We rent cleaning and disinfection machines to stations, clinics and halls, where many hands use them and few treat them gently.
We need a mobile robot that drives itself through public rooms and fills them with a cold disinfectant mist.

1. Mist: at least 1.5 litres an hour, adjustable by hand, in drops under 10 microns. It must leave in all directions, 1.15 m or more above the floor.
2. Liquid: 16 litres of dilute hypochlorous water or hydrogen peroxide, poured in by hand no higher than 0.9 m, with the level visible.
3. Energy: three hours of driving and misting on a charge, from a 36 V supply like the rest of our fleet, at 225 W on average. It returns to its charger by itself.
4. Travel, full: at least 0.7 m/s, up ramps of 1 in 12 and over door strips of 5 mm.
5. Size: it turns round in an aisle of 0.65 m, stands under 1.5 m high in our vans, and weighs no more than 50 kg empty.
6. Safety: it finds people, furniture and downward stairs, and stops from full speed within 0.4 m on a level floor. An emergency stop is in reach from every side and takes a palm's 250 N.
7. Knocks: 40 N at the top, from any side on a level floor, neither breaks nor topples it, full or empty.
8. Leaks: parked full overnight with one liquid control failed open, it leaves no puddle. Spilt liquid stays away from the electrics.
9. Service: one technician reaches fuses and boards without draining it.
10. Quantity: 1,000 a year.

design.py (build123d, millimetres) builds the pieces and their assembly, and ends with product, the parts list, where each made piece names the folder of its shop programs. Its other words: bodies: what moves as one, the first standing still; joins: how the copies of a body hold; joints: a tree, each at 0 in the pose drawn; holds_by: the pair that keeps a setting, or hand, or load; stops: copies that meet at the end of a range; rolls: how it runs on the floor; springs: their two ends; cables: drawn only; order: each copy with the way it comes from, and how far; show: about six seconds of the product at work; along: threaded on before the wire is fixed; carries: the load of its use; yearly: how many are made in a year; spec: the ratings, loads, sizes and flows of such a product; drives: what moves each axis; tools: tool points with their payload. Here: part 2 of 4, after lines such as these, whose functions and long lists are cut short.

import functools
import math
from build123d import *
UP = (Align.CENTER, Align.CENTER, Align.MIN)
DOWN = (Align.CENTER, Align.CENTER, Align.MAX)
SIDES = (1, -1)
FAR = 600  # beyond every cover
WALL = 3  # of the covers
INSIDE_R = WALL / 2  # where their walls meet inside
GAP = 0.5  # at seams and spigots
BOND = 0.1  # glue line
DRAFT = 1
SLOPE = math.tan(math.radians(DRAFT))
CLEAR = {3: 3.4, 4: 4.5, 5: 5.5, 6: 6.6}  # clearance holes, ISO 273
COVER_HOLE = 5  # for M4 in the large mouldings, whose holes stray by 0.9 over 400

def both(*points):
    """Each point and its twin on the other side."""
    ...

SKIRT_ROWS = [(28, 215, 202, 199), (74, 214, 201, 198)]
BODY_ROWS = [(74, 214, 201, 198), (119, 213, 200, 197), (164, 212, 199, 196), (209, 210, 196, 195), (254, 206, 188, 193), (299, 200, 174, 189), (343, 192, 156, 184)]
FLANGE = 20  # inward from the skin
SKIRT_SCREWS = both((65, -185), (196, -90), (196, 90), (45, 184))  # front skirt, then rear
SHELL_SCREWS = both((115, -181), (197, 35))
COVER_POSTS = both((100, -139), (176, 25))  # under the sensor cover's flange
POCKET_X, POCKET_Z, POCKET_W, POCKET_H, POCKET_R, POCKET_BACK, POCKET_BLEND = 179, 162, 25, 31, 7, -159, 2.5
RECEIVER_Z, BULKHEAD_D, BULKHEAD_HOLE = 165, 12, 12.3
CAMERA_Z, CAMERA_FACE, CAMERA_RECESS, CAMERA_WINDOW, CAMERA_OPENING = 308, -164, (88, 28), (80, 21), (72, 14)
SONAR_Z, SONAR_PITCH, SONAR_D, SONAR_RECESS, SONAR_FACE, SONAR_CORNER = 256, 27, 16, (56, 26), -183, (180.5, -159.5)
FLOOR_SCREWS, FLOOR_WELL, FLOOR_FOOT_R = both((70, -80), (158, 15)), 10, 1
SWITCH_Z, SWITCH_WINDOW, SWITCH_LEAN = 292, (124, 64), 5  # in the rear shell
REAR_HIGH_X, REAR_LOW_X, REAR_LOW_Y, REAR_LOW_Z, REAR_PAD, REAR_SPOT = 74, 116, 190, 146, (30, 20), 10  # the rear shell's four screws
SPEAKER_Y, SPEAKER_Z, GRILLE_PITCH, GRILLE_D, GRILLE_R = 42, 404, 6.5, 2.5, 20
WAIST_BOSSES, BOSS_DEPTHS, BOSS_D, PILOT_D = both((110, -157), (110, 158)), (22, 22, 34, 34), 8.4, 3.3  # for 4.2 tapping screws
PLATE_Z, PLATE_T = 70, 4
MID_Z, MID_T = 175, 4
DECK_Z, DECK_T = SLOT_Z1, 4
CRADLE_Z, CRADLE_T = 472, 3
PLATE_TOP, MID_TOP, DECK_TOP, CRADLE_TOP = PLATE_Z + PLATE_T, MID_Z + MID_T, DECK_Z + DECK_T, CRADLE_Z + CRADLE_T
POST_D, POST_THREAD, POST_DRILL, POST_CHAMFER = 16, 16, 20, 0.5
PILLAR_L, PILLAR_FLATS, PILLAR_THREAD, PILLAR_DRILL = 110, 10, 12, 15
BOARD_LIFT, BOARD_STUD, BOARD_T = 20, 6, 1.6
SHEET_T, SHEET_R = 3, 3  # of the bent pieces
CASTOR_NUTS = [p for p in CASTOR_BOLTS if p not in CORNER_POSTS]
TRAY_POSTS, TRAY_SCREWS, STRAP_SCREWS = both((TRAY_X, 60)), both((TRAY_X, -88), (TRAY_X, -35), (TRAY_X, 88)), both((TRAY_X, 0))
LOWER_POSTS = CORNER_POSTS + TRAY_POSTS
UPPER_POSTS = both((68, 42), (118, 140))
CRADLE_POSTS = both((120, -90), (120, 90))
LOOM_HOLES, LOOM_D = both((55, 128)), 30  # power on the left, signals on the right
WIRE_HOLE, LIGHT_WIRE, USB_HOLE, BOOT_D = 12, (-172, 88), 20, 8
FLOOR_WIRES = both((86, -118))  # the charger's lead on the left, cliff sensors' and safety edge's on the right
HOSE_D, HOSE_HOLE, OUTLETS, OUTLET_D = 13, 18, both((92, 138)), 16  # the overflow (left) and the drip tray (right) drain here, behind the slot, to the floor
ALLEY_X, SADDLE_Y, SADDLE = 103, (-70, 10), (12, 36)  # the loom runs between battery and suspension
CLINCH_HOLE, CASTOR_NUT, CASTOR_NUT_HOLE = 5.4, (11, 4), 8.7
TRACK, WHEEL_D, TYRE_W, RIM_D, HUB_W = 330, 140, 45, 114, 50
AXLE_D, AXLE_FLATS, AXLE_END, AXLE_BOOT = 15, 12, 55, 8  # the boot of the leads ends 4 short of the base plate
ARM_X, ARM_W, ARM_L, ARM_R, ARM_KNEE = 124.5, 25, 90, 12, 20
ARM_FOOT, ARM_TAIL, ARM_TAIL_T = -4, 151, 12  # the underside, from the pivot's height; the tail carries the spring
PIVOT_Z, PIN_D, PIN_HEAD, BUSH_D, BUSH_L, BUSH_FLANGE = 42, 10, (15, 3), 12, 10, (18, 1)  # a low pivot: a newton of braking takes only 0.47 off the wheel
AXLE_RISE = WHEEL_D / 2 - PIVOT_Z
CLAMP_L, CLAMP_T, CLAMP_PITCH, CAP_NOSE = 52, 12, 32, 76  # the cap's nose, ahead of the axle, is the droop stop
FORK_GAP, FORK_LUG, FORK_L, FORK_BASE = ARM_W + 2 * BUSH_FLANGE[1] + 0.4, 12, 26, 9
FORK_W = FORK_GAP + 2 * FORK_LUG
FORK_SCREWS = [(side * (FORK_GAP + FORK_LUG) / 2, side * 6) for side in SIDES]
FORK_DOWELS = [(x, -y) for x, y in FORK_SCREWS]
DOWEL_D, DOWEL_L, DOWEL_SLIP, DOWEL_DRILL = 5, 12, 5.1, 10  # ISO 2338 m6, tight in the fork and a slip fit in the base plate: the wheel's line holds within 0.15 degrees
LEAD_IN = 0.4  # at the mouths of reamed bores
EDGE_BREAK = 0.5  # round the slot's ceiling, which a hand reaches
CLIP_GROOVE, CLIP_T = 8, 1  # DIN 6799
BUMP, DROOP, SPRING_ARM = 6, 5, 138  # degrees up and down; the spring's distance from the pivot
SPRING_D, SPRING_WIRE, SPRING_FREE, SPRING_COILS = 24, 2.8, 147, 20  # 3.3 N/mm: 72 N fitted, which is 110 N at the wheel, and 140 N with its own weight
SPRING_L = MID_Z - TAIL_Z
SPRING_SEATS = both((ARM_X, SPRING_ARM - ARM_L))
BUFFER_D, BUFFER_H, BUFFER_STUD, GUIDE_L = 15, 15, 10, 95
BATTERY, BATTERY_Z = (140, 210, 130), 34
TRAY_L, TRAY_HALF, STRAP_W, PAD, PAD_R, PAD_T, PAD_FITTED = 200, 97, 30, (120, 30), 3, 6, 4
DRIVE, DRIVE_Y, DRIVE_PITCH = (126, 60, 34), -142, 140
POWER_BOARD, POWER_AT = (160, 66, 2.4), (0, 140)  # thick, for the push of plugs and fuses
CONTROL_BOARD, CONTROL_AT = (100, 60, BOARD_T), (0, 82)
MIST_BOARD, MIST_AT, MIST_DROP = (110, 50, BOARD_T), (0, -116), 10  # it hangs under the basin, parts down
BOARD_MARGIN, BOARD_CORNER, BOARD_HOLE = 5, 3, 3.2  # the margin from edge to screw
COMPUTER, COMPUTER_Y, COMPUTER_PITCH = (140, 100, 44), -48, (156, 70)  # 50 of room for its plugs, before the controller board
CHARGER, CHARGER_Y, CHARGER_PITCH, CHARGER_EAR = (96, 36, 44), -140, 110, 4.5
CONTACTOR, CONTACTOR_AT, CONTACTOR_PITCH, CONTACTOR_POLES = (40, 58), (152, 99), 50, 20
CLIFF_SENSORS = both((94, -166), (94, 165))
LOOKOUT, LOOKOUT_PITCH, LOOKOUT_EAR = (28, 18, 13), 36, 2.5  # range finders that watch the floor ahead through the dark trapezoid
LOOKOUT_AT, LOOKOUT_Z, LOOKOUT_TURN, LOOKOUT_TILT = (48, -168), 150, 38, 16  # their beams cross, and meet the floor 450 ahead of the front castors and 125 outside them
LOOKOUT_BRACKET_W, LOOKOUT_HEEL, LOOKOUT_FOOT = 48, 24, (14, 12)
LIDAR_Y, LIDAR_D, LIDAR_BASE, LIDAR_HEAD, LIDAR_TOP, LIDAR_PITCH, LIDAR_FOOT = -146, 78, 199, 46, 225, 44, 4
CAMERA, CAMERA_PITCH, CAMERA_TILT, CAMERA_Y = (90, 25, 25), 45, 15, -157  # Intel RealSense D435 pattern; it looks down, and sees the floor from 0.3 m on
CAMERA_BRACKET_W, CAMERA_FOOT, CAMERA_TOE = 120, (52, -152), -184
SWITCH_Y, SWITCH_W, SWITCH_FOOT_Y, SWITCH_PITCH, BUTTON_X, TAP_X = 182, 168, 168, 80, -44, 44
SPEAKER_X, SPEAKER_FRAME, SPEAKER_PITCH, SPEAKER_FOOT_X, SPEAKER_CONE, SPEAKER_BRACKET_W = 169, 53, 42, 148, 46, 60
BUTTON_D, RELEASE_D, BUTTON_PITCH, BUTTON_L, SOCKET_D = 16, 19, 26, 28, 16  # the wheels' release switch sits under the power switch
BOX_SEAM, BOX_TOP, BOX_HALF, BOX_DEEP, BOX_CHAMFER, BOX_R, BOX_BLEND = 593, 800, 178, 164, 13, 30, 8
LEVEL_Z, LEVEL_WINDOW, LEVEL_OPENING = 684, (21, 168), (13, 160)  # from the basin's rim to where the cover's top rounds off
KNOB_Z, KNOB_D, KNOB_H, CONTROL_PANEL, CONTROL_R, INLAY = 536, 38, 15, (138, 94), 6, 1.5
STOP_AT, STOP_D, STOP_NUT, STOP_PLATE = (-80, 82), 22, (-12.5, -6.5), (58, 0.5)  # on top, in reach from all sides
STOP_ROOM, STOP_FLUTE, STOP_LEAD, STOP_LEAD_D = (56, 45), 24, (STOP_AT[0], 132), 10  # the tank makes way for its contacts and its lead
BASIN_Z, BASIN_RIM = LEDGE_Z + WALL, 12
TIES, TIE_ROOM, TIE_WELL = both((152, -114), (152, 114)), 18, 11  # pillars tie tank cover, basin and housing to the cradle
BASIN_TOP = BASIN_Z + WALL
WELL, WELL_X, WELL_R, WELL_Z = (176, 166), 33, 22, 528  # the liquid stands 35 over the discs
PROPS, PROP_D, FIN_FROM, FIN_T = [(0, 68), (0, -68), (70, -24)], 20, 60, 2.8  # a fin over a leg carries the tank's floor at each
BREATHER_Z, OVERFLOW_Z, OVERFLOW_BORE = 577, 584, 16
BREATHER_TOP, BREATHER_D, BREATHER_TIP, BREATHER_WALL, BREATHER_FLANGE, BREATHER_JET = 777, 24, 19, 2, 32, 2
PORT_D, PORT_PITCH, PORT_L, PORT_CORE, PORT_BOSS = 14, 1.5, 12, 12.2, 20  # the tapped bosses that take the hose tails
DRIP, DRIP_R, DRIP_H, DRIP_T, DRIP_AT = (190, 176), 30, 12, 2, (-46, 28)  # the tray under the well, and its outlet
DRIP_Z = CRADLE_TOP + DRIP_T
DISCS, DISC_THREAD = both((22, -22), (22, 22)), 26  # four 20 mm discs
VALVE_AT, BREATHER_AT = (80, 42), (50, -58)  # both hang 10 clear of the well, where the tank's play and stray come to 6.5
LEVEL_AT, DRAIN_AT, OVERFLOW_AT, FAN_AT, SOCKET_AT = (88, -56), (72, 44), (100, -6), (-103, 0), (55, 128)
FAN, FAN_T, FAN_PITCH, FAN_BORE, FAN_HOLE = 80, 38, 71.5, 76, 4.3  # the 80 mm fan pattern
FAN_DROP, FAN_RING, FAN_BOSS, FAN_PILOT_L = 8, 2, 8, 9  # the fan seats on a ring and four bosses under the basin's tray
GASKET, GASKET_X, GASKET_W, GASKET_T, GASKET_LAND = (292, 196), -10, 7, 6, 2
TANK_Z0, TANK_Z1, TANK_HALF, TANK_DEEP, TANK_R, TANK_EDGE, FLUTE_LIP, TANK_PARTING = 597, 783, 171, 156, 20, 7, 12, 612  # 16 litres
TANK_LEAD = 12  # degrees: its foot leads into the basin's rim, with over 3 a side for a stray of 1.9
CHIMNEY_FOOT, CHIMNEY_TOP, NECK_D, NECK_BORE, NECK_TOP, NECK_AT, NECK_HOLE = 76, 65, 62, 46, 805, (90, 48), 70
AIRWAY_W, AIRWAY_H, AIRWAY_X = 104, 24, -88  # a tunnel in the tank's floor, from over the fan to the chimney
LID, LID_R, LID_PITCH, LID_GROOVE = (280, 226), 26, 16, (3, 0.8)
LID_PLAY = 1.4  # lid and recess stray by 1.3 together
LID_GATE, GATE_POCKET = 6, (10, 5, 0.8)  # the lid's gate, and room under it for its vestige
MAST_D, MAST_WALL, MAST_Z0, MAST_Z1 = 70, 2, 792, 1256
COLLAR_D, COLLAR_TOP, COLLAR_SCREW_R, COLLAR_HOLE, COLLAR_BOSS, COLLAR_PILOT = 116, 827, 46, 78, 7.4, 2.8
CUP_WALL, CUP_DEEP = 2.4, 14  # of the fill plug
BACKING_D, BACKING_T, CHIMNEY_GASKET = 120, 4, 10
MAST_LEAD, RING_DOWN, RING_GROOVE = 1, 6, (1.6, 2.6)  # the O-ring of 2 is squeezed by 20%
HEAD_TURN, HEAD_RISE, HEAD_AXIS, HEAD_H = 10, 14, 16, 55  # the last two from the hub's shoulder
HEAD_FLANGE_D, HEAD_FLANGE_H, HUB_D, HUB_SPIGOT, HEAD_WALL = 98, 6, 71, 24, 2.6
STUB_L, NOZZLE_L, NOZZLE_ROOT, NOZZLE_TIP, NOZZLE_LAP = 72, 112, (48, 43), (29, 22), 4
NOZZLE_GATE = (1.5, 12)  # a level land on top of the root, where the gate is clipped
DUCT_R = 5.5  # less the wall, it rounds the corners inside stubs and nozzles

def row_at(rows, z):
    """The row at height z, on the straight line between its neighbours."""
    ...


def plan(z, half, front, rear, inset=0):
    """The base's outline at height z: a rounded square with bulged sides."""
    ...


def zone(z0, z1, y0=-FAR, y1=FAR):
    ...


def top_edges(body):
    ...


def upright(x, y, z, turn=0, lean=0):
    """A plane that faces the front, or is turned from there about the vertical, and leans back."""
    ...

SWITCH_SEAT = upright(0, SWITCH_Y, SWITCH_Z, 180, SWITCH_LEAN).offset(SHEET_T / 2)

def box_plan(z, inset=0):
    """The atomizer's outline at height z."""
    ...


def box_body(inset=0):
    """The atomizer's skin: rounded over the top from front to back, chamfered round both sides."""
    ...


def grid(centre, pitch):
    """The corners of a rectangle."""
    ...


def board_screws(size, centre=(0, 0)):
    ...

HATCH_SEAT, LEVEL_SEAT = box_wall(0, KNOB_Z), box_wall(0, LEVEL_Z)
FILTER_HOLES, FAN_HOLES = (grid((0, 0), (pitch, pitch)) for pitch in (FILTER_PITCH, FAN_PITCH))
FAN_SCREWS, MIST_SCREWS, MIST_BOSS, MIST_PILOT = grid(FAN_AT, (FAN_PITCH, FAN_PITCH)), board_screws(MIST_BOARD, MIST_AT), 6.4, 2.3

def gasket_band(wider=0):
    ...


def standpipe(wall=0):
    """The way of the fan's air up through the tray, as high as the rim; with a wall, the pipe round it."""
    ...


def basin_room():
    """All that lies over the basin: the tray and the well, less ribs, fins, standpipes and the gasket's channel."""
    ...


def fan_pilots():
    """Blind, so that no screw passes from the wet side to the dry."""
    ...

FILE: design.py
def make_basin(tapped=True):
    """Tray and mist well under the tank"""
    floor = WELL_Z - WALL
    with BuildPart() as basin:
        with BuildSketch(Plane.XY.offset(BASIN_Z)):
            with Locations((WELL_X, 0)):
                RectangleRounded(*(side + 2 * WALL for side in WELL), WELL_R + WALL)
        extrude(amount=floor - BASIN_Z, taper=DRAFT)
        fillet(basin.edges().group_by(Axis.Z)[0], 2 * WALL)
        loft([box_plan(BASIN_Z, WALL + GAP), box_plan(BASIN_TOP + BASIN_RIM, WALL + GAP)])
        with Locations([(*p, floor) for p in PROPS]):  # hollow legs, which stand on the cradle through the drip tray's floor
            Cone(PROP_D / 2 - 1.2, PROP_D / 2 - 0.6, floor - DRIP_Z, align=DOWN)
            Cone(PROP_D / 2 - 2.8, PROP_D / 2 - 3.4, floor - DRIP_Z, align=DOWN, mode=Mode.SUBTRACT)
        with Locations([(*p, floor) for p in (DRAIN_AT, OVERFLOW_AT)]):
            Cone(PORT_BOSS / 2, PORT_BOSS / 2 + 0.15, PORT_L - WALL, align=DOWN)
        with Locations([(*p, BASIN_Z) for p in MIST_SCREWS]):
            Cone(MIST_BOSS / 2, MIST_BOSS / 2 + 0.2, MIST_DROP, align=DOWN)
            Cone(MIST_PILOT / 2, MIST_PILOT / 2 - 0.1, MIST_DROP, align=DOWN, mode=Mode.SUBTRACT)
        with BuildSketch(Plane((*FAN_AT, BASIN_Z))):  # the fan's seat
            Circle(FAN_BORE / 2 + FAN_RING)
            with Locations(FAN_HOLES):
                Circle(FAN_BOSS / 2)
        extrude(amount=-FAN_DROP, taper=DRAFT)
        with Locations((*FAN_AT, BASIN_Z)):
            Cone(FAN_BORE / 2 + FAN_DROP * SLOPE, FAN_BORE / 2, FAN_DROP, align=DOWN, mode=Mode.SUBTRACT)
        add([basin_room(), standpipe(), fan_pilots()], mode=Mode.SUBTRACT)
        with BuildSketch(Plane.XY.offset(BASIN_Z)):
            with Locations(TIES):
                Circle(CLEAR[4] / 2)
        extrude(amount=WALL, mode=Mode.SUBTRACT)
        with BuildSketch(Plane.XY.offset(WELL_Z)):
            with Locations(DISCS):
                Circle(DISC_THREAD / 2 + 0.2)
            with Locations(LEVEL_AT):
                Circle(BULKHEAD_HOLE / 2)
        extrude(amount=-WALL, mode=Mode.SUBTRACT)
        if tapped:
            with Locations([(*p, WELL_Z) for p in (DRAIN_AT, OVERFLOW_AT)]):
                Cylinder(PORT_D / 2, PORT_L, align=DOWN, mode=Mode.SUBTRACT)
    return basin.part


def drip_dish(inset=0):
    with BuildPart() as dish:
        with BuildSketch(Plane.XY.offset(CRADLE_TOP + inset)):
            with Locations((WELL_X, 0)):
                RectangleRounded(*(side - 2 * inset for side in DRIP), DRIP_R - inset)
        extrude(amount=DRIP_H - inset, taper=-3 * DRAFT)
        fillet(dish.edges().group_by(Axis.Z)[0], 2 * DRIP_T - inset)
    return dish.part


def drip_room():
    with BuildPart() as room:
        add(drip_dish(DRIP_T))
        with Locations((*DRIP_AT, DRIP_Z)):
            Cone(PORT_CORE / 2 - 0.15, PORT_CORE / 2, PORT_L, align=DOWN)
    return room.part


def make_drip_tray(tapped=True):
    """It lies under every seal and hose joint of the well, and drains flush with its floor. Two rubber grommets pin it to the cradle and grip the hoses"""
    with BuildPart() as tray:
        add(drip_dish())
        with Locations((*DRIP_AT, CRADLE_TOP)):
            Cone(PORT_BOSS / 2, PORT_BOSS / 2 + 0.15, PORT_L - DRIP_T, align=DOWN)
        add(drip_room(), mode=Mode.SUBTRACT)
        with Locations([(*p, DRIP_Z) for p in (DRAIN_AT, OVERFLOW_AT)]):
            Cylinder(HOSE_HOLE / 2, DRIP_T, align=DOWN, mode=Mode.SUBTRACT)
        if tapped:
            with Locations((*DRIP_AT, DRIP_Z)):
                Cylinder(PORT_D / 2, PORT_L, align=DOWN, mode=Mode.SUBTRACT)
    return tray.part


def make_tank_gasket():
    """Soft half-closed EPDM foam (3 kPa) round fan and well: the 19 N of a spent tank press it from 6 to 4"""
    with BuildPart() as gasket:
        extrude(gasket_band(), amount=GASKET_T)
    return gasket.part


def airway(inset=0):
    """The tunnel that leads the fan's air over the well, and the chimney that the fog rises through."""
    roof = TANK_Z0 + AIRWAY_H
    with BuildPart() as way:
        with BuildSketch(Plane.XY.offset(TANK_Z0)):
            with Locations((AIRWAY_X / 2, 0)):
                SlotCenterToCenter(-AIRWAY_X, AIRWAY_W + 2 * inset)
        extrude(amount=AIRWAY_H + inset, taper=3 * DRAFT)
        fillet(way.edges().group_by(Axis.Z)[-1], WALL + inset)
        with Locations((0, 0, roof)):
            Cone(CHIMNEY_FOOT / 2 + inset, CHIMNEY_TOP / 2 + inset, TANK_Z1 - roof, align=UP)
    return way.part


def stop_room(inset=0):
    """A bay in the tank's top, open to the rear, for the stop button's contacts."""
    with BuildPart() as bay:
        with BuildSketch(Plane.XY.offset(TANK_Z1 - STOP_ROOM[1] - inset)):
            with Locations((STOP_AT[0], STOP_AT[1] + TANK_DEEP / 2)):
                SlotCenterToCenter(TANK_DEEP, STOP_ROOM[0] + 2 * inset, rotation=90)
        extrude(amount=STOP_ROOM[1] + inset, taper=-2 * DRAFT)
        fillet(bay.edges().group_by(Axis.Z)[0], WALL + inset)
    return bay.part


def tank_body(inset=0):
    """The tank with its fill neck and airway, a flute for each pillar and one for the stop button's lead."""
    z0, z1 = TANK_Z0 + inset, TANK_Z1 - inset
    with BuildPart() as body:
        with BuildSketch(Plane.XY.offset(TANK_PARTING)) as widest:
            RectangleRounded(2 * (TANK_HALF - inset), 2 * (TANK_DEEP - inset), TANK_R - inset)
            with Locations([(x + math.copysign(FLANGE, x), y) for x, y in TIES]):
                SlotCenterToCenter(2 * FLANGE, TIE_ROOM + 2 * inset, mode=Mode.SUBTRACT)
            with Locations((STOP_LEAD[0], STOP_LEAD[1] + FLANGE)):
                SlotCenterToCenter(2 * FLANGE, STOP_FLUTE + 2 * inset, rotation=90, mode=Mode.SUBTRACT)
            fillet(widest.vertices().filter_by(lambda v: abs(abs(v.X) - TANK_HALF + inset) < 0.01 and abs(abs(v.Y) + TIES[0][1]) < TIE_ROOM), FLUTE_LIP - inset)
            fillet(widest.vertices().filter_by(lambda v: abs(v.Y - TANK_DEEP + inset) < 0.01 and abs(v.X - STOP_LEAD[0]) < STOP_FLUTE), FLUTE_LIP - inset)
        extrude(widest.sketch, amount=z1 - TANK_PARTING, taper=1.2 * DRAFT)
        extrude(widest.sketch, amount=z0 - TANK_PARTING, taper=TANK_LEAD)
        add(stop_room(inset), mode=Mode.SUBTRACT)
        fillet(body.edges(Select.NEW).filter_by(lambda e: e.center().Z < z1 - 1), 3 * WALL - inset)
        ends = body.faces().sort_by(Axis.Z)
        fillet(ends[0].edges() + ends[-1].edges(), TANK_EDGE - inset)
        add(airway(inset), mode=Mode.SUBTRACT)
        fillet(body.faces().sort_by(Axis.Z)[0].inner_wires()[0].edges(), 2 * WALL - inset)
        with Locations((*NECK_AT, z1)):
            Cone(NECK_D / 2 - inset, NECK_D / 2 - inset - GAP, NECK_TOP - TANK_Z1, align=UP)
        fillet(body.edges().group_by(Axis.Z)[-1], WALL + GAP - inset)
        fillet(body.edges().filter_by(GeomType.CIRCLE).filter_by(lambda e: (e.arc_center - Vector(*NECK_AT, z1)).length < 0.01), WALL + inset)
        rounds = body.edges().filter_by(GeomType.CIRCLE).filter_by(lambda e: e.is_closed and math.hypot(e.arc_center.X, e.arc_center.Y) < 1)
        fillet(rounds, 2 * WALL - inset)
    return body.part


def make_tank():
    """Translucent, so that the level shows in the window. Its neck slides in the cover's grommet, so its height may stray by 2"""
    with BuildPart() as tank:
        add(tank_body())
        add(tank_body(WALL), mode=Mode.SUBTRACT)
        with Locations((*VALVE_AT, TANK_Z0)):
            Cylinder(BULKHEAD_HOLE / 2, 3 * WALL, mode=Mode.SUBTRACT)
        with Locations((*BREATHER_AT, TANK_Z0)):
            Cylinder(BREATHER_D / 2, 3 * WALL, mode=Mode.SUBTRACT)
        with Locations((*NECK_AT, NECK_TOP)):
            Cylinder(NECK_BORE / 2, 3 * WALL, mode=Mode.SUBTRACT)
    return tank.part


def breather_room():
    mouth, roof = BREATHER_Z - TANK_Z0, BREATHER_TOP - TANK_Z0 - BREATHER_WALL
    with BuildPart() as room:
        with Locations((0, 0, mouth)):
            Cone(BREATHER_D / 2 - BREATHER_WALL + 0.2, BREATHER_TIP / 2 - BREATHER_WALL, roof - mouth, align=UP)
    return room.part


def make_breather():
    """The tank's only way for air, welded into its floor at z = 0. If the float valve leaks, the rising well covers its mouth, and within 0.3 litres the tank is air-locked, with or without power"""
    r, top = BREATHER_D / 2, BREATHER_TOP - TANK_Z0
    with BuildPart() as pipe:
        Cone(r, BREATHER_TIP / 2, top, align=UP)
        fillet(pipe.edges().group_by(Axis.Z)[-1], BREATHER_WALL)
        Cone(r + 0.1, r + 0.4, TANK_Z0 - BREATHER_Z, align=DOWN)
        Cylinder(BREATHER_FLANGE / 2, BREATHER_WALL, align=DOWN)
        add(breather_room(), mode=Mode.SUBTRACT)
        Hole(BREATHER_JET / 2)
    return pipe.part


COLLAR_SCREWS = [(COLLAR_SCREW_R * math.cos(math.radians(a)), COLLAR_SCREW_R * math.sin(math.radians(a))) for a in (90, 210, 330)]


@functools.cache
def cover_room():
    with BuildPart() as room:
        add(box_body(WALL))
        with BuildSketch(Plane.XY.offset(BOX_TOP - WALL)):
            RectangleRounded(LID[0] + 2 * WALL, LID[1] + 2 * WALL, LID_R + WALL)
            with Locations(TIES):
                Circle(TIE_WELL / 2 + WALL)
        extrude(amount=-WALL, taper=3 * DRAFT, mode=Mode.SUBTRACT)
    return room.part


def top_holes():
    """For the collar and its screws, the tank's neck and the stop button, in lid and tank cover."""
    with BuildSketch() as holes:
        Circle(COLLAR_HOLE / 2)
        with Locations(NECK_AT):
            Circle(NECK_HOLE / 2)
        with Locations(STOP_AT):
            Circle(STOP_D / 2 + 0.2)
        with Locations(COLLAR_SCREWS):
            Circle(CLEAR[4] / 2)
    return holes.sketch


def make_tank_cover():
    with BuildPart() as cover:
        add(box_body())
        add(zone(BOX_SEAM, 2 * FAR), mode=Mode.INTERSECT)
        add(cover_room(), mode=Mode.SUBTRACT)
        with BuildSketch(Plane.XY.offset(BOX_TOP - WALL)):  # the lid lies in here
            RectangleRounded(LID[0] + LID_PLAY, LID[1] + LID_PLAY, LID_R + LID_PLAY / 2)
            with Locations(TIES):  # and the screws' heads in these wells
                Circle(TIE_WELL / 2)
        extrude(amount=WALL, mode=Mode.SUBTRACT)
        with Locations((0, (LID[1] + LID_PLAY - GATE_POCKET[1]) / 2, BOX_TOP - WALL)):
            Box(*GATE_POCKET, align=DOWN, mode=Mode.SUBTRACT)
        with Locations([(*p, BOX_TOP) for p in TIES]):
            Cylinder(COVER_HOLE / 2, 2 * WALL, align=DOWN, mode=Mode.SUBTRACT)
        extrude(Plane.XY.offset(BOX_TOP) * top_holes(), amount=-3 * WALL, mode=Mode.SUBTRACT)
        with BuildSketch(LEVEL_SEAT.offset(-INLAY)):
            SlotOverall(LEVEL_WINDOW[1] + GAP, LEVEL_WINDOW[0] + GAP, rotation=90)
        extrude(amount=WALL, mode=Mode.SUBTRACT)
        with BuildSketch(LEVEL_SEAT):
            SlotOverall(*reversed(LEVEL_OPENING), rotation=90)
        extrude(amount=-2 * WALL, mode=Mode.SUBTRACT)
    return cover.part


def make_level_window():
    with BuildPart() as window:
        with BuildSketch():
            SlotOverall(*reversed(LEVEL_WINDOW), rotation=90)
        extrude(amount=INLAY)
    return window.part


def make_lid():
    """A dark, grooved inlay, bonded flush in the top, where it doubles the wall under the collar"""
    with BuildPart() as lid:
        with BuildSketch():
            RectangleRounded(*LID, LID_R)
        extrude(amount=WALL)
        with BuildSketch(Plane.XY.offset(WALL)):
            with Locations(Rot(0, 0, 45)):
                with GridLocations(LID_PITCH, 0, 19, 1):
                    Rectangle(LID_GROOVE[0], FAR)
            RectangleRounded(LID[0] - FLANGE, LID[1] - FLANGE, LID_R - FLANGE / 2, mode=Mode.INTERSECT)
            Circle(COLLAR_D / 2 + WALL, mode=Mode.SUBTRACT)
            with Locations(NECK_AT):
                Circle(NECK_HOLE / 2 + 2 * WALL, mode=Mode.SUBTRACT)
            with Locations(STOP_AT):
                Circle(STOP_PLATE[0] / 2 + 1, mode=Mode.SUBTRACT)
        extrude(amount=-LID_GROOVE[1], mode=Mode.SUBTRACT)
        extrude(top_holes(), amount=WALL, mode=Mode.SUBTRACT)
    return lid.part


def make_fill_plug():
    """A soft cup that seats airtight on the tank's neck, and whose bead catches under it, with a grip across its hollow"""
    r, deep, under = NECK_BORE / 2 + 0.3, CUP_DEEP, -WALL
    with BuildPart() as plug:
        with BuildSketch(Plane.XZ):
            Polygon((0, -deep), (r - 1.5, -deep), (r + 0.5, under - 1.2), (r, under - 0.4), (r, 0), (r + 6, 0), (r + 6, 2), (r + 5, WALL), (r - CUP_WALL, WALL), (r - CUP_WALL - GAP, CUP_WALL - deep), (0, CUP_WALL - deep), align=None)
        revolve(axis=Axis.Z)
        with Locations((0, 0, WALL)):
            Box(2 * r - WALL, CUP_WALL, deep + 1, align=DOWN)
    return plug.part


@functools.cache
def collar_room():
    """The hollow under the collar's dome, less the screw bosses."""
    r, h = MAST_D / 2, COLLAR_TOP - BOX_TOP
    with BuildPart() as room:
        with BuildSketch(Plane.XZ):
            with BuildLine():
                Polyline((r + 4.4, h - 4.5), (r + 3.4, h - 4.5), (r + 3, 0), (COLLAR_D / 2 - WALL, 0))
                RadiusArc((COLLAR_D / 2 - WALL, 0), (r + 4.4, h - 4.5), -45)
            make_face()
        revolve(axis=Axis.Z)
        with Locations(COLLAR_SCREWS):
            Cone(COLLAR_BOSS / 2 - 0.15, COLLAR_BOSS / 2 + 0.1, h, align=UP, mode=Mode.SUBTRACT)
            Cone(COLLAR_PILOT / 2, COLLAR_PILOT / 2 - 0.17, 19, align=UP)
    return room.part


def make_collar(groove=True):
    """A dome round the mast's socket, whose spigot reaches into the chimney."""
    r, h, seat, foot, spigot = MAST_D / 2, COLLAR_TOP - BOX_TOP, MAST_Z0 - BOX_TOP, TANK_Z1 - BOX_TOP - 12, CHIMNEY_TOP / 2 - GAP
    with BuildPart() as collar:
        with BuildSketch(Plane.XZ):
            with BuildLine():
                Polyline((r + 6, h), (r + 1.2, h), (r + 0.5, h - 1), (r + 0.2, seat), (spigot - 2.2, seat), (spigot - 2.6, foot), (spigot - GAP, foot), (spigot, seat - WALL), (r + 2.8, seat - WALL), (r + 3, 0), (COLLAR_D / 2, 0), (COLLAR_D / 2 - 0.05, 1.5))
                RadiusArc((COLLAR_D / 2 - 0.05, 1.5), (r + 6, h), -48)
            make_face()
        revolve(axis=Axis.Z)
        add(collar_room(), mode=Mode.SUBTRACT)
        if groove:
            with Locations((0, 0, h - RING_DOWN)):
                Cylinder(r + RING_GROOVE[0], RING_GROOVE[1], mode=Mode.SUBTRACT)
    return collar.part


def make_backing_ring():
    """Under the tank cover, it spreads the pull of the collar's screws when the mast is knocked"""
    with BuildPart() as ring:
        with BuildSketch():
            Circle(BACKING_D / 2)
            Circle(COLLAR_HOLE / 2, mode=Mode.SUBTRACT)
            with Locations(COLLAR_SCREWS):
                Circle(CLEAR[4] / 2, mode=Mode.SUBTRACT)
        extrude(amount=BACKING_T)
    return ring.part


def make_chimney_gasket():
    """The same foam as the tank's gasket, pressed from 10 to 7 round the chimney's mouth: it stays shut over a tank that is 2 short"""
    with BuildPart() as gasket:
        with BuildSketch():
            Circle(BACKING_D / 2)
            Circle(BACKING_D / 2 - CHIMNEY_GASKET, mode=Mode.SUBTRACT)
        extrude(amount=CHIMNEY_GASKET)
    return gasket.part


def make_mast():
    with BuildPart() as mast:
        with BuildSketch():
            Circle(MAST_D / 2)
            Circle(MAST_D / 2 - MAST_WALL, mode=Mode.SUBTRACT)
        extrude(amount=MAST_Z1 - MAST_Z0)
        chamfer(mast.edges().group_by(Axis.Z)[0].sort_by(SortBy.RADIUS)[-1], MAST_LEAD)  # leads in past the O-ring
    return mast.part


def make_head_flange():
    """A drip rim between mast and hub; its top is z = 0."""
    r, bore = HEAD_FLANGE_D / 2, MAST_D / 2 - MAST_WALL + BOND
    with BuildPart() as flange:
        with BuildSketch(Plane.XZ) as section:
            Polygon((bore, 0), (bore, -WALL), (r - WALL, -WALL), (r - WALL + 0.4, -HEAD_FLANGE_H), (r, -HEAD_FLANGE_H), (r - 0.3, 0), align=None)
            fillet(section.vertices().group_by(Axis.Y)[-1].sort_by(Axis.X)[-1], WALL)
        revolve(axis=Axis.Z)
    return flange.part


def octagon(plane, size, inset):
    with BuildSketch(plane) as outline:
        Rectangle(size[0] - 2 * inset, size[1] - 2 * inset)
        chamfer(outline.vertices(), size[0] / 6.5 - 0.6 * inset)
        if inset:
            fillet(outline.vertices(), DUCT_R - inset)
    return outline.sketch


def duct(along, inset=0):
    """A nozzle's flat-sided section, so far from its root."""
    return octagon(Plane.YZ.offset(along), [a + (b - a) * along / NOZZLE_L for a, b in zip(NOZZLE_ROOT, NOZZLE_TIP)], inset)


QUARTERS = [Rot(0, 0, 90 * k) for k in range(4)]
STUB = Pos(0, 0, HEAD_AXIS) * Rot(0, -HEAD_RISE, 0) * Pos(STUB_L, 0, 0)  # where a nozzle's root lies
STUB_FOOT, STUB_ROOF, STUB_SILL = 12, 47, 17  # the underside runs level into the hub


def stub_root(inset=0):
    """A stub's section deep in the hub."""
    z0 = STUB_SILL - inset if inset else STUB_FOOT
    return octagon(upright(HUB_D / 4, 0, (z0 + STUB_ROOF) / 2, 90), (NOZZLE_ROOT[0] + (0 if inset else 1), STUB_ROOF - z0), inset)


def stub_room():
    with BuildPart() as room:
        loft([stub_root(HEAD_WALL + 2 * GAP), STUB * duct(NOZZLE_LAP, HEAD_WALL)])
    return room.part


def hub_room():
    r = MAST_D / 2 - MAST_WALL - HEAD_WALL
    with BuildPart() as room:
        with Locations((0, 0, -HUB_SPIGOT)):
            Cone(r + 0.8, r - 0.2, HUB_SPIGOT + HEAD_H - WALL, align=UP)
        fillet(top_edges(room), INSIDE_R)
    return room.part


def make_head_hub():
    """Four rising stubs round a cup; its shoulder is z = 0."""
    r = MAST_D / 2 - MAST_WALL - BOND
    with BuildPart() as stub:
        loft([stub_root(), STUB * duct(0)])
        loft([STUB * duct(along, HEAD_WALL / 2 + BOND) for along in (0, NOZZLE_LAP)])
    with BuildPart() as hub:
        Cone(HUB_D / 2, HUB_D / 2 - 1, HEAD_H, align=UP)
        fillet(hub.edges().group_by(Axis.Z)[-1], WALL)
        Cone(r - 0.25, r, HUB_SPIGOT, align=DOWN)
        for quarter in QUARTERS:
            add(quarter * stub.part)
        for quarter in QUARTERS:
            add(quarter * stub_room(), mode=Mode.SUBTRACT)
        add(hub_room(), mode=Mode.SUBTRACT)
    return hub.part


def nozzle_room():
    with BuildPart() as room:
        loft([duct(along, HEAD_WALL / 2) for along in (0, NOZZLE_LAP + GAP)])
        loft([duct(NOZZLE_LAP + GAP, HEAD_WALL), duct(NOZZLE_L, 1.6)])
    return room.part


def make_nozzle():
    with BuildPart() as nozzle:
        loft([duct(0), duct(NOZZLE_L)])
        with Locations((NOZZLE_GATE[0] / 2, 0, NOZZLE_ROOT[1] / 2)):
            Box(*NOZZLE_GATE, HEAD_WALL, align=DOWN)
        add(nozzle_room(), mode=Mode.SUBTRACT)
    return nozzle.part


PIVOT_SCREWS, PIVOT_DOWELS = ([(side * ARM_X + x, -y - ARM_L) for side in SIDES for x, y in spots] for spots in (FORK_SCREWS, FORK_DOWELS))
LOOKOUT_PLACES = [Location((side * LOOKOUT_AT[0], LOOKOUT_AT[1], 0), (0, 0, -90 - side * LOOKOUT_TURN)) for side in SIDES]  # x is the way that each looks
LOOKOUT_HOLES = [(-LOOKOUT_FOOT[0], side * LOOKOUT_FOOT[1]) for side in SIDES]
LOOKOUT_SCREWS = [tuple((place * Pos(*p)).position)[:2] for place in LOOKOUT_PLACES for p in LOOKOUT_HOLES]
DRIVE_SCREWS, CHARGER_SCREWS = both((DRIVE_PITCH / 2, DRIVE_Y)), both((CHARGER_PITCH / 2, CHARGER_Y))
LIDAR_SCREWS, COMPUTER_SCREWS = grid((0, LIDAR_Y), (LIDAR_PITCH, LIDAR_PITCH)), grid((0, COMPUTER_Y), COMPUTER_PITCH)
BRACKET_SCREWS = both(CAMERA_FOOT, (SWITCH_PITCH / 2, SWITCH_FOOT_Y))
CONTACTOR_SCREWS = [(CONTACTOR_AT[0] + side * CONTACTOR_PITCH / 2, CONTACTOR_AT[1]) for side in SIDES]
CAP_Z = WHEEL_D / 2 + AXLE_FLATS / 2
DROOP_Y = (CAP_Z - PIVOT_Z - (PLATE_TOP - PIVOT_Z) * math.cos(math.radians(DROOP))) / math.sin(math.radians(DROOP)) - ARM_L  # the axle cap's nose lands on this edge
REAR_FOOT_Y, REAR_FOOT_PITCH = REAR_LOW_Y - 20, 16
REAR_FOOT_SCREWS = both(*((REAR_LOW_X + side * REAR_FOOT_PITCH / 2, REAR_FOOT_Y) for side in SIDES))
SPEAKER_FOOT_SCREWS = [(SPEAKER_FOOT_X, SPEAKER_Y + side * SPEAKER_PITCH / 2) for side in SIDES]


def drilled(holes):
    """Round holes by their diameter; one of a screw's own size is tapped."""
    with BuildSketch() as circles:
        for d, spots in holes:
            with Locations(spots):
                Circle(d / 2)
    return circles.sketch

def make_base_plate():
    """The datum of the chassis"""
    with BuildPart() as plate:
        with BuildSketch():
            add(plan(0, *SKIRT_ROWS[-1][1:], 2 * WALL + 3 * GAP))
            RectangleRounded(BATTERY[0] + 2, BATTERY[1] + 2, 3, mode=Mode.SUBTRACT)
            with Locations(both((TRACK / 2, 0))):  # wheel and arm swing through these bays
                RectangleRounded(HUB_W + 6, WHEEL_D + 12, 3, mode=Mode.SUBTRACT)
            with Locations(both((ARM_X - 4, DROOP_Y))):
                RectangleRounded(ARM_W + 20, ARM_TAIL - ARM_L + 3 - DROOP_Y, 3, align=(Align.CENTER, Align.MIN), mode=Mode.SUBTRACT)
            add(drilled([(CLEAR[6], LOWER_POSTS + PIVOT_SCREWS), (CASTOR_NUT_HOLE, CASTOR_NUTS), (WIRE_HOLE, [*FLOOR_WIRES, LIGHT_WIRE]), (BULKHEAD_HOLE, CLIFF_SENSORS), (OUTLET_D + 0.3, OUTLETS), (DOWEL_SLIP, PIVOT_DOWELS),
                         (4, SKIRT_SCREWS + TRAY_SCREWS + STRAP_SCREWS + DRIVE_SCREWS + CHARGER_SCREWS + CONTACTOR_SCREWS), (3, board_screws(POWER_BOARD, POWER_AT))]), mode=Mode.SUBTRACT)
        extrude(amount=PLATE_T)
    return plate.part


def make_middle_deck():
    """Carries lidar and lower shell, and seats the springs"""
    with BuildPart() as deck:
        with BuildSketch():
            add(plan(0, *row_at(BODY_ROWS, MID_TOP)[1:], 2 * WALL))
            with Locations(both((POCKET_X + 30, POCKET_BACK - 15))):  # the receivers hang here
                RectangleRounded(100, 100, 6, mode=Mode.SUBTRACT)
            with Locations((0, -40)):
                RectangleRounded(96, 90, 12, mode=Mode.SUBTRACT)
            add(drilled([(CLEAR[6], LOWER_POSTS + UPPER_POSTS + SPRING_SEATS), (LOOM_D, LOOM_HOLES), (HOSE_HOLE, OUTLETS), (USB_HOLE, [(0, LIDAR_Y)]), (3, LIDAR_SCREWS), (4, SHELL_SCREWS + FLOOR_SCREWS + REAR_FOOT_SCREWS + LOOKOUT_SCREWS)]), mode=Mode.SUBTRACT)
        extrude(amount=MID_T)
    return deck.part


def make_upper_deck(chamfered=True):
    """The slot's ceiling; all above it stands on this"""
    with BuildPart() as deck:
        with BuildSketch():
            add(plan(0, *row_at(BODY_ROWS, DECK_TOP)[1:], WALL + 3 * GAP))
            with Locations((0, LIDAR_Y - LIDAR_D / 2)):  # the lidar lifts out through here
                SlotCenterToCenter(LIDAR_D, LIDAR_D + 4, rotation=90, mode=Mode.SUBTRACT)
            add(drilled([(CLEAR[6], UPPER_POSTS + CRADLE_POSTS), (LOOM_D, LOOM_HOLES), (HOSE_HOLE, OUTLETS), (CLEAR[4], COVER_POSTS), (4, COMPUTER_SCREWS + BRACKET_SCREWS), (3, board_screws(CONTROL_BOARD, CONTROL_AT))]), mode=Mode.SUBTRACT)
        extrude(amount=DECK_T)
        if chamfered:
            chamfer(deck.faces().sort_by(Axis.Z)[0].outer_wire().edges(), EDGE_BREAK)
    return deck.part


def make_cradle():
    """The atomizer and its drip tray stand on this"""
    with BuildPart() as cradle:
        with BuildSketch():
            add(Pos(0, 0, -CRADLE_TOP) * box_plan(CRADLE_TOP, 1))
            add(drilled([(CLEAR[6], CRADLE_POSTS), (CLEAR[4], WAIST_BOSSES + TIES), (SOCKET_D + 0.3, [SOCKET_AT]), (HOSE_HOLE, [DRAIN_AT, OVERFLOW_AT]), (PORT_BOSS + 1, [DRIP_AT]), (3, SPEAKER_FOOT_SCREWS)]), mode=Mode.SUBTRACT)
        extrude(amount=CRADLE_T)
    return cradle.part


def post(length):
    """A round post, tapped M6 from both ends"""
    with BuildPart() as bar:
        Cylinder(POST_D / 2, length, align=UP)
        chamfer(bar.edges().filter_by(GeomType.CIRCLE), POST_CHAMFER)
        with Locations(Plane.XY, Plane((0, 0, length), z_dir=(0, 0, -1))):
            Cylinder(6 / 2, POST_THREAD, align=UP, mode=Mode.SUBTRACT)
            Cylinder(5 / 2, POST_DRILL, align=UP, mode=Mode.SUBTRACT)
    return bar.part


def pillar(length):
    """A hexagon pillar, tapped M4 from both ends"""
    with BuildPart() as bar:
        with BuildSketch():
            RegularPolygon(PILLAR_FLATS / 2, 6, major_radius=False)
        extrude(amount=length)
        with Locations(Plane.XY, Plane((0, 0, length), z_dir=(0, 0, -1))):
            Cylinder(4 / 2, PILLAR_THREAD, align=UP, mode=Mode.SUBTRACT)
            Cylinder(3.3 / 2, PILLAR_DRILL, align=UP, mode=Mode.SUBTRACT)
    return bar.part


def make_short_pillar():
    return pillar(PILLAR_L)


def make_long_pillar():
    return pillar(BOX_TOP - 2 * WALL - BASIN_TOP)


def make_lower_post():
    return post(MID_Z - PLATE_TOP)


def make_upper_post():
    return post(DECK_Z - MID_TOP)


def make_cradle_post():
    return post(CRADLE_Z - DECK_TOP)


def make_spring_guide():
    """Hangs inside the spring; the bump stop meets its end"""
    with BuildPart() as guide:
        Cylinder(POST_D / 2, GUIDE_L, align=UP)
        chamfer(guide.edges().filter_by(GeomType.CIRCLE), POST_CHAMFER)
        with Locations((0, 0, GUIDE_L)):
            Cylinder(6 / 2, POST_THREAD, align=DOWN, mode=Mode.SUBTRACT)
            Cylinder(5 / 2, POST_DRILL, align=DOWN, mode=Mode.SUBTRACT)
    return guide.part


# Bent pieces: the middle line of the sheet in x and z
HALF_T = SHEET_T / 2
HAT_X = BATTERY[0] / 2 + 1 + HALF_T
TRAY_LINE = [(side * x, z) for side, order in ((-1, 1), (1, -1)) for x, z in [(TRAY_HALF, PLATE_Z - HALF_T), (HAT_X, PLATE_Z - HALF_T), (HAT_X, BATTERY_Z - HALF_T)][::order]]
STRAP_Z = BATTERY_Z + BATTERY[2] + PAD_FITTED
STRAP_LINE = [(side * x, z) for side, order in ((-1, 1), (1, -1)) for x, z in [(TRAY_HALF, PLATE_TOP + HALF_T), (HAT_X, PLATE_TOP + HALF_T), (HAT_X, STRAP_Z + HALF_T)][::order]]
CAMERA_BACK_SEAT = upright(0, CAMERA_Y, CAMERA_Z, lean=-CAMERA_TILT).offset(-CAMERA[1])
CAMERA_BACK = CAMERA_BACK_SEAT.offset(-HALF_T).origin
CAMERA_LINE = [(CAMERA_TOE, DECK_TOP + HALF_T), *((CAMERA_BACK.Y - (z - CAMERA_BACK.Z) * math.tan(math.radians(CAMERA_TILT)), z) for z in (DECK_TOP + HALF_T, CAMERA_BACK.Z + 10))]
SWITCH_LINE = [(SWITCH_FOOT_Y - 16, DECK_TOP + HALF_T), *((SWITCH_Y - (z - SWITCH_Z) * math.tan(math.radians(SWITCH_LEAN)), z) for z in (DECK_TOP + HALF_T, SWITCH_Z + 36))]
REAR_LINE = [(REAR_FOOT_Y - 10, MID_Z - HALF_T), *((REAR_LOW_Y - HALF_T - (z - REAR_LOW_Z) * SLOPE, z) for z in (MID_Z - HALF_T, REAR_LOW_Z - REAR_PAD[1] / 2))]
SPEAKER_LINE = [(SPEAKER_FOOT_X - 10, CRADLE_Z - HALF_T), (SPEAKER_X - HALF_T, CRADLE_Z - HALF_T), (SPEAKER_X - HALF_T, SPEAKER_Z - 30)]
LOOKOUT_FACE = upright(0, 0, LOOKOUT_Z, 90, -LOOKOUT_TILT)
LOOKOUT_BACK = LOOKOUT_FACE.offset(-HALF_T).origin
LOOKOUT_LINE = [(-LOOKOUT_HEEL, MID_Z - HALF_T), *((LOOKOUT_BACK.X + (z - LOOKOUT_BACK.Z) * math.tan(math.radians(LOOKOUT_TILT)), z) for z in (MID_Z - HALF_T, LOOKOUT_Z - LOOKOUT[1] / 2))]
ACROSS = Rot(0, 0, 90)  # turns a bracket's x to the robot's y
SPEAKER_SEAT = upright(SPEAKER_X - SHEET_T, SPEAKER_Y, SPEAKER_Z, -90)


def bent(line, width):
    with BuildPart() as sheet:
        with BuildSketch(Plane.XZ):
            with BuildLine():
                FilletPolyline(*line, radius=SHEET_R + HALF_T)
            trace(line_width=SHEET_T)
        extrude(amount=width / 2, both=True)
    return sheet.part


def make_battery_tray():
    with BuildPart() as tray:
        add(bent(TRAY_LINE, TRAY_L))
        extrude(Plane.XY.offset(PLATE_Z) * drilled([(CLEAR[4], TRAY_SCREWS), (CLEAR[6], TRAY_POSTS + STRAP_SCREWS)]), amount=-SHEET_T, mode=Mode.SUBTRACT)
    return tray.part


def make_battery_strap():
    with BuildPart() as strap:
        add(bent(STRAP_LINE, STRAP_W))
        extrude(Plane.XY.offset(PLATE_TOP) * drilled([(CLEAR[4], STRAP_SCREWS)]), amount=SHEET_T, mode=Mode.SUBTRACT)
    return strap.part


def make_battery_pad():
    """Foam, which the strap presses from 6 to 4"""
    with BuildPart() as pad:
        with BuildSketch():
            RectangleRounded(*PAD, PAD_R)
        extrude(amount=PAD_T)
    return pad.part


def make_camera_bracket():
    """Its foot closes the upper deck over the lidar"""
    with BuildPart() as bracket:
        add(bent(CAMERA_LINE, CAMERA_BRACKET_W))
        extrude(Plane.XY.offset(DECK_TOP) * drilled([(CLEAR[4], [(y, x) for x, y in BRACKET_SCREWS[:2]])]), amount=SHEET_T, mode=Mode.SUBTRACT)
        face = Plane(ACROSS.inverse() * CAMERA_BACK_SEAT.location)
        extrude(face * drilled([(CLEAR[3], both((CAMERA_PITCH / 2, 0)))]), amount=-SHEET_T, mode=Mode.SUBTRACT)
    return bracket.part


def make_lookout_bracket():
    """Hangs under the middle deck, and aims a range finder at the floor"""
    with BuildPart() as bracket:
        add(bent(LOOKOUT_LINE, LOOKOUT_BRACKET_W))
        extrude(Plane.XY.offset(MID_Z) * drilled([(CLEAR[4], LOOKOUT_HOLES)]), amount=-SHEET_T, mode=Mode.SUBTRACT)
        extrude(LOOKOUT_FACE * drilled([(3, both((LOOKOUT_PITCH / 2, 0)))]), amount=-SHEET_T, mode=Mode.SUBTRACT)
    return bracket.part


def make_switch_panel():
    with BuildPart() as panel:
        add(bent(SWITCH_LINE, SWITCH_W))
        extrude(Plane.XY.offset(DECK_TOP) * drilled([(CLEAR[4], [(y, x) for x, y in BRACKET_SCREWS[2:]])]), amount=SHEET_T, mode=Mode.SUBTRACT)
        face = Plane(ACROSS.inverse() * SWITCH_SEAT.location)
        extrude(face * drilled([(SONAR_D, both((SONAR_PITCH / 2, 0))), (BULKHEAD_HOLE, [(-TAP_X, 0)]), (BUTTON_D + 0.4, [(-BUTTON_X, BUTTON_PITCH / 2)]), (RELEASE_D + 0.4, [(-BUTTON_X, -BUTTON_PITCH / 2)]),
                                (CLINCH_HOLE, both((REAR_HIGH_X, 0)))]), amount=-SHEET_T, mode=Mode.SUBTRACT)
    return panel.part


def make_shell_bracket():
    with BuildPart() as bracket:
        add(bent(REAR_LINE, REAR_PAD[0]))
        extrude(Plane.XY.offset(MID_Z) * drilled([(CLEAR[4], [(REAR_FOOT_Y, side * REAR_FOOT_PITCH / 2) for side in SIDES])]), amount=-SHEET_T, mode=Mode.SUBTRACT)
        with Locations(upright(REAR_LOW_Y, 0, REAR_LOW_Z, 90, DRAFT)):
            Cylinder(CLINCH_HOLE / 2, 3 * SHEET_T, mode=Mode.SUBTRACT)
    return bracket.part


def make_speaker_bracket():
    with BuildPart() as bracket:
        add(bent(SPEAKER_LINE, SPEAKER_BRACKET_W))
        extrude(Plane.XY.offset(CRADLE_Z) * drilled([(CLEAR[3], [(x, y - SPEAKER_Y) for x, y in SPEAKER_FOOT_SCREWS])]), amount=-SHEET_T, mode=Mode.SUBTRACT)
        extrude(Plane.YZ.offset(SPEAKER_X) * drilled([(SPEAKER_CONE, [(0, SPEAKER_Z)]), (3, grid((0, SPEAKER_Z), (SPEAKER_PITCH, SPEAKER_PITCH)))]), amount=-SHEET_T, mode=Mode.SUBTRACT)
    return bracket.part


# The arm lies in its x and y, with the pivot at its origin
SEAT_Y = AXLE_RISE + AXLE_FLATS / 2 - GAP  # the cap stands off this face, so that it squeezes the axle
CLAMP_SCREWS = [ARM_L + side * CLAMP_PITCH / 2 for side in SIDES]
NOTCH_Y, NOTCH_CORNER, TAIL_Y = AXLE_RISE - AXLE_FLATS / 2, 3, ARM_FOOT + ARM_TAIL_T


def arm_outline():
    front, rear = ARM_L - CLAMP_L / 2, ARM_L + CLAMP_L / 2
    with BuildSketch() as outline:
        with BuildLine():
            Polyline((0, -ARM_R), (ARM_KNEE, -ARM_R), (2 * ARM_KNEE, ARM_FOOT), (ARM_TAIL, ARM_FOOT), (ARM_TAIL, TAIL_Y), (rear, TAIL_Y), (rear, SEAT_Y), (front, SEAT_Y), (ARM_KNEE, ARM_R), (0, ARM_R))
            ThreePointArc((0, ARM_R), (-ARM_R, 0), (0, -ARM_R))
        make_face()
        fillet(outline.vertices().filter_by(lambda v: v.X in (ARM_KNEE, 2 * ARM_KNEE) or (v.X, v.Y) == (rear, TAIL_Y)), 9)
        fillet(outline.vertices().group_by(Axis.X)[-1], 2)
    return outline.sketch


def make_swing_arm():
    with BuildPart() as arm:
        extrude(arm_outline(), amount=ARM_W / 2, both=True)
        Hole(BUSH_D / 2)
        chamfer(arm.edges(Select.LAST).filter_by(GeomType.CIRCLE), LEAD_IN)
        with BuildSketch() as notch:  # the axle's lower flat bears here
            with Locations((ARM_L, NOTCH_Y)):
                Rectangle(AXLE_D + 0.1, AXLE_FLATS, align=(Align.CENTER, Align.MIN))
            fillet(notch.vertices().group_by(Axis.Y)[0], NOTCH_CORNER)
        extrude(amount=ARM_W / 2, both=True, mode=Mode.SUBTRACT)
        with Locations([Plane((x, SEAT_Y, 0), z_dir=(0, 1, 0)) for x in CLAMP_SCREWS]):
            Hole(CLEAR[6] / 2)
        with Locations(Plane((SPRING_ARM, TAIL_Y, 0), z_dir=(0, 1, 0))):
            Hole(4 / 2)  # tapped for the bump stop
    return arm.part


def make_axle_cap():
    """Bears on the axle's upper flat; its nose reaches over the base plate, and ends the wheel's droop"""
    with BuildPart() as cap:
        with Locations((CLAMP_L / 2, 0, 0)):
            Box(CAP_NOSE + CLAMP_L / 2, ARM_W, CLAMP_T, align=(Align.MAX, Align.CENTER, Align.MIN))
        with GridLocations(CLAMP_PITCH, 0, 2, 1):
            Hole(6 / 2)  # tapped
    return cap.part


FORK_PIN = PLATE_Z - PIVOT_Z
FORK_SECTION = [(side * x, z) for side, order in ((1, 1), (-1, -1)) for x, z in [(FORK_W / 2, 0), (FORK_W / 2, FORK_PIN + ARM_R), (FORK_GAP / 2 + 1, FORK_PIN + ARM_R), (FORK_GAP / 2, FORK_PIN + ARM_R - 1), (FORK_GAP / 2, FORK_BASE)][::order]]
FORK_THREAD, FORK_DRILL = 14, 17


def make_pivot_fork():
    """A length of U section that hangs under the base plate, reamed in line for the pin. Its lugs end round, 5 clear of the front castor's sweep"""
    with BuildPart() as fork:
        with BuildSketch(Plane.XZ):
            Polygon(*FORK_SECTION, align=None)
        extrude(amount=FORK_L / 2, both=True)
        with BuildSketch(Plane.YZ):
            Rectangle(FORK_L, 2 * FORK_PIN)
            with Locations((0, FORK_PIN)):
                Circle(ARM_R)
        extrude(amount=FORK_W, both=True, mode=Mode.INTERSECT)
        with Locations((0, 0, FORK_PIN)):
            Cylinder(PIN_D / 2, FORK_W, rotation=(0, 90, 0), mode=Mode.SUBTRACT)
        mouths = fork.edges(Select.LAST).filter_by(GeomType.CIRCLE).sort_by(Axis.X)
        chamfer([mouths[0], mouths[-1]], LEAD_IN)
        with Locations(FORK_SCREWS):
            Cylinder(6 / 2, FORK_THREAD, align=UP, mode=Mode.SUBTRACT)
            Cylinder(5 / 2, FORK_DRILL, align=UP, mode=Mode.SUBTRACT)
        with Locations(FORK_DOWELS):
            Cylinder(DOWEL_D / 2, DOWEL_DRILL, align=UP, mode=Mode.SUBTRACT)
            Cone(DOWEL_D / 2 + LEAD_IN, DOWEL_D / 2, LEAD_IN, align=UP, mode=Mode.SUBTRACT)
    return fork.part


PIN_GROOVE, PIN_L, PIN_PLAY = FORK_W + 0.3, FORK_W + 4.6, 0.04


def make_pivot_pin():
    """Its head bears at z = 0"""
    with BuildPart() as pin:
        Cylinder((PIN_D - PIN_PLAY) / 2, PIN_L, align=UP)
        Cylinder(PIN_HEAD[0] / 2, PIN_HEAD[1], align=DOWN)
        ends = pin.edges().filter_by(GeomType.CIRCLE).group_by(Axis.Z)
        chamfer(ends[0] + ends[-1], POST_CHAMFER)
        with BuildSketch(Plane.XY.offset(PIN_GROOVE)):
            Circle(PIN_D)
            Circle(CLIP_GROOVE / 2, mode=Mode.SUBTRACT)
        extrude(amount=CLIP_T + 0.05, mode=Mode.SUBTRACT)
    return pin.part


def make_suspension_spring():
    with BuildPart() as spring:
        with BuildSketch():
            Circle(SPRING_D / 2)
            Circle(SPRING_D / 2 - SPRING_WIRE, mode=Mode.SUBTRACT)
        extrude(amount=SPRING_L)
    return spring.part


def board(size):
    """A bare circuit board"""
    with BuildPart() as blank:
        with BuildSketch():
            RectangleRounded(*size[:2], BOARD_CORNER)
            add(drilled([(BOARD_HOLE, board_screws(size))]), mode=Mode.SUBTRACT)
        extrude(amount=size[2])
    return blank.part


def make_power_board():
    return board(POWER_BOARD)


def make_controller_board():
    return board(CONTROL_BOARD)


def make_mist_board():
    return board(MIST_BOARD)


# Bought parts


def turned(*steps):
    """Rings (outside diameter, bore, from z, to z) on one axis."""
    with BuildPart() as part:
        for outside, bore, z0, z1 in steps:
            with BuildSketch(Plane.XY.offset(z0)):
                Circle(outside / 2)
                if bore:
                    Circle(bore / 2, mode=Mode.SUBTRACT)
            extrude(amount=z1 - z0)
    return part.part


def nut(d, across, height):
    with BuildPart() as part:
        with BuildSketch():
            RegularPolygon(across / 2, 6, major_radius=False)
            Circle(d / 2, mode=Mode.SUBTRACT)
        extrude(amount=height)
    return part.part


HEADS = {("ISO7380", 3): (5.7, 1.65, 2), ("ISO7380", 4): (7.6, 2.2, 2.5), ("ISO7380", 6): (10.5, 3.3, 4), ("ISO4762", 6): (10, 6, 5), ("TAPPING", 2.9): (5.5, 2.4, 2), ("TAPPING", 3.5): (6.6, 2.9, 2.5), ("TAPPING", 4.2): (8, 3.5, 3)}  # across, high, key


@functools.cache
def screw(kind, d, length):
    across, high, key = HEADS[kind, d]
    with BuildPart() as part:
        with BuildSketch(Plane.XZ):
            with BuildLine():
                tip = (0.4, 0.8 * d) if kind == "TAPPING" else (0.4 * d, 0.1 * d)
                rim, crown = (across / 2, 0.9 * high if kind == "ISO4762" else 0.15 * high), (0.45 * across if kind == "ISO4762" else 0.7 * key, high)
                Polyline(crown, (0, high), (0, -length), (tip[0], -length), (d / 2, tip[1] - length), (d / 2, 0), (across / 2, 0), rim)
                RadiusArc(rim, crown, -0.6 * across)
            make_face()
        revolve(axis=Axis.Z)
        with BuildSketch(Plane.XY.offset(high)):
            RegularPolygon(key / 2, 6, major_radius=False)
        extrude(amount=-0.55 * high, mode=Mode.SUBTRACT)
    return part.part


def hexagon_bolt(d, across, height, length):
    with BuildPart() as part:
        Cylinder(d / 2, length, align=DOWN)
        chamfer(part.edges().group_by(Axis.Z)[0], d / 10)
        with BuildSketch():
            RegularPolygon(across / 2, 6, major_radius=False)
        extrude(amount=height)
    return part.part


def set_screw(d, length):
    with BuildPart() as part:
        Cylinder(d / 2, length, align=DOWN)
        chamfer(part.edges().group_by(Axis.Z)[0], d / 10)
        with BuildSketch():
            RegularPolygon(d / 4, 6, major_radius=False)
        extrude(amount=-d / 2, mode=Mode.SUBTRACT)
    return part.part


def make_fork_dowel():
    with BuildPart() as dowel:
        Cylinder(DOWEL_D / 2, DOWEL_L, align=UP)
        chamfer(dowel.edges().filter_by(GeomType.CIRCLE), DOWEL_D / 10)
    return dowel.part


def lock_nut(d, across, height):
    with BuildPart() as part:
        add(nut(d, across, height))
        add(turned((0.9 * across, d, height, height + 1.8)))
    return part.part


def make_board_standoff():
    with BuildPart() as part:
        with BuildSketch():
            RegularPolygon(5.5 / 2, 6, major_radius=False, rotation=30)
        extrude(amount=BOARD_LIFT)
        add(turned((2.35, 0, -0.75, 0), (3, 0, -BOARD_STUD, -0.75)))  # undercut and stud
        chamfer(part.edges().group_by(Axis.Z)[0], 0.3)
        with Locations((0, 0, BOARD_LIFT)):
            Cylinder(3 / 2, BOARD_STUD, align=DOWN, mode=Mode.SUBTRACT)
    return part.part


def make_cable_saddle():
    """Its foot sticks under the deck at z = 0."""
    with BuildPart() as saddle:
        Box(20, 20, 1.5, align=DOWN)
        with BuildSketch(Plane.XZ):
            with Locations((0, -SADDLE[1] / 2 - 1.5)):
                RectangleRounded(SADDLE[0] + 3, SADDLE[1] + 3, 3)
                RectangleRounded(*SADDLE, 1.5, mode=Mode.SUBTRACT)
                with Locations((SADDLE[0] / 2, 0)):
                    Rectangle(4, 1, mode=Mode.SUBTRACT)  # the gate
        extrude(amount=3, both=True)
    return saddle.part


def make_pin_clip():
    with BuildPart() as clip:
        add(turned((2 * CLIP_GROOVE, CLIP_GROOVE, 0, CLIP_T)))
        with Locations((CLIP_GROOVE, 0, 0)):
            Box(2 * CLIP_GROOVE, 0.87 * CLIP_GROOVE, 3 * CLIP_T, mode=Mode.SUBTRACT)
    return clip.part


def grommet(sheet, hole=LOOM_D):
    """A nylon snap bush: a flange on top of the sheet, and a barb with a lead-in under it."""
    r = hole / 2 - 0.15
    with BuildPart() as bush:
        with BuildSketch(Plane.XZ):
            Polygon((r - 1.4, -3), (r - 0.5, -3), (r + 0.55, -0.3), (r, -0.3), (r, sheet), (r + 2.5, sheet), (r + 2.5, sheet + 1.5), (r - 0.7, sheet + 1.5), (r - 1.4, sheet + 0.8), align=None)
        revolve(axis=Axis.Z)
        with Locations((0, 0, sheet - 0.5)):  # slits that let the barb give
            with PolarLocations(r, 6):
                Box(4, 1.5, sheet + 3, align=DOWN, mode=Mode.SUBTRACT)
    return bush.part


def make_cradle_grommet():
    """Its bore is 1 under the hose, and its lips close on the drip tray's floor and the cradle."""
    bore, grip = HOSE_D - 1, CRADLE_T + DRIP_T
    return turned((HOSE_HOLE + 6, bore, -2, 0), (HOSE_HOLE, bore, 0, grip), (HOSE_HOLE + 6, bore, grip, grip + 2))


# Hub motor: its axis is z, the chassis lies toward -z, and -x is up
STATOR_D, STACK, TEETH, MAGNETS, RING_W = 100, 20, 27, 30, 32
RATED, PEAK = 4.5, 10  # N m: 14 and 32 kPa of shear in the air gap
BEARING = (15, 32, 9)  # 6002-2RS
BEARING_Z = 12


def make_hub_axle():
    seat = ARM_X - TRACK / 2
    with BuildPart() as axle:
        add(turned((AXLE_D, 0, -AXLE_END, BEARING_Z + BEARING[2]), (20, 0, -BEARING_Z, BEARING_Z)))
        with Locations([(side * AXLE_FLATS, 0, seat) for side in SIDES]):
            Box(AXLE_FLATS, 2 * AXLE_D, ARM_W + 0.2, mode=Mode.SUBTRACT)
        with Locations((0, 0, -AXLE_END)):
            Cylinder(4, AXLE_END, align=UP, mode=Mode.SUBTRACT)  # the leads come through here
            Cylinder(AXLE_D / 2 - 1, AXLE_BOOT, align=DOWN)
        with Locations((-5, 0, -AXLE_END - AXLE_BOOT / 2)):  # and leave by this elbow
            Cylinder(3.8, 10, rotation=(0, 90, 0))
    return axle.part


def make_hub_stator():
    with BuildPart() as stator:
        with BuildSketch():
            Circle(STATOR_D / 2)
            with PolarLocations(STATOR_D / 2, TEETH):
                Rectangle(8, 2.2, mode=Mode.SUBTRACT)
            Circle(0.3 * STATOR_D, mode=Mode.SUBTRACT)
        extrude(amount=STACK / 2, both=True)
        with BuildSketch():  # coils
            with PolarLocations(0.4 * STATOR_D, TEETH, start_angle=180 / TEETH):
                RectangleRounded(12, 7, 2)
        extrude(amount=STACK / 2 + 4, both=True)
        add(turned((0.6 * STATOR_D, 28, -2, 2), (28, 20, -8, 8)))
    return stator.part


def make_hub_encoder():
    with BuildPart() as encoder:
        add(turned((52, 20, -9.6, -8)))
        with Locations((20, 0, -9.6)):
            Box(6, 6, 1.5, align=DOWN)
    return encoder.part


def make_hub_rotor():
    with BuildPart() as rotor:
        add(turned((RIM_D, STATOR_D + 7, -RING_W / 2, RING_W / 2)))
        with PolarLocations(STATOR_D / 2 + 2.2, MAGNETS):
            Box(3, 9, STACK)
    return rotor.part


def hub_cover(bore):
    """A dished side of the rotor, with the seat for a bearing."""
    top, seat = HUB_W / 2, BEARING_Z + BEARING[2]
    with BuildPart() as cover:
        with BuildSketch(Plane.XZ):
            Polygon((bore / 2, top), (30, top), (RIM_D / 2, top - 5), (RIM_D / 2, RING_W / 2), (RIM_D / 2 - 8, RING_W / 2), (28, top - 3), (20, top - 3), (20, BEARING_Z), (BEARING[1] / 2, BEARING_Z), (BEARING[1] / 2, seat),
                    (BEARING[1] / 2 - 2.5, seat), (BEARING[1] / 2 - 2.5, seat + 1), (bore / 2, seat + 1), align=None)
        revolve(axis=Axis.Z)
        with Locations((0, 0, RING_W / 2)):
            with PolarLocations(RIM_D / 2 - 5, 6):
                Cylinder(3, 7, align=UP)  # screw heads
    return cover.part


def make_tyre():
    with BuildPart() as tyre:
        add(turned((WHEEL_D, RIM_D, -TYRE_W / 2, TYRE_W / 2)))
        fillet(tyre.edges().filter_by(GeomType.CIRCLE).sort_by(SortBy.RADIUS)[-2:], 6)
        for z in (-9, 7):
            add(turned((WHEEL_D + 1, WHEEL_D - 4, z, z + 2)), mode=Mode.SUBTRACT)
    return tyre.part
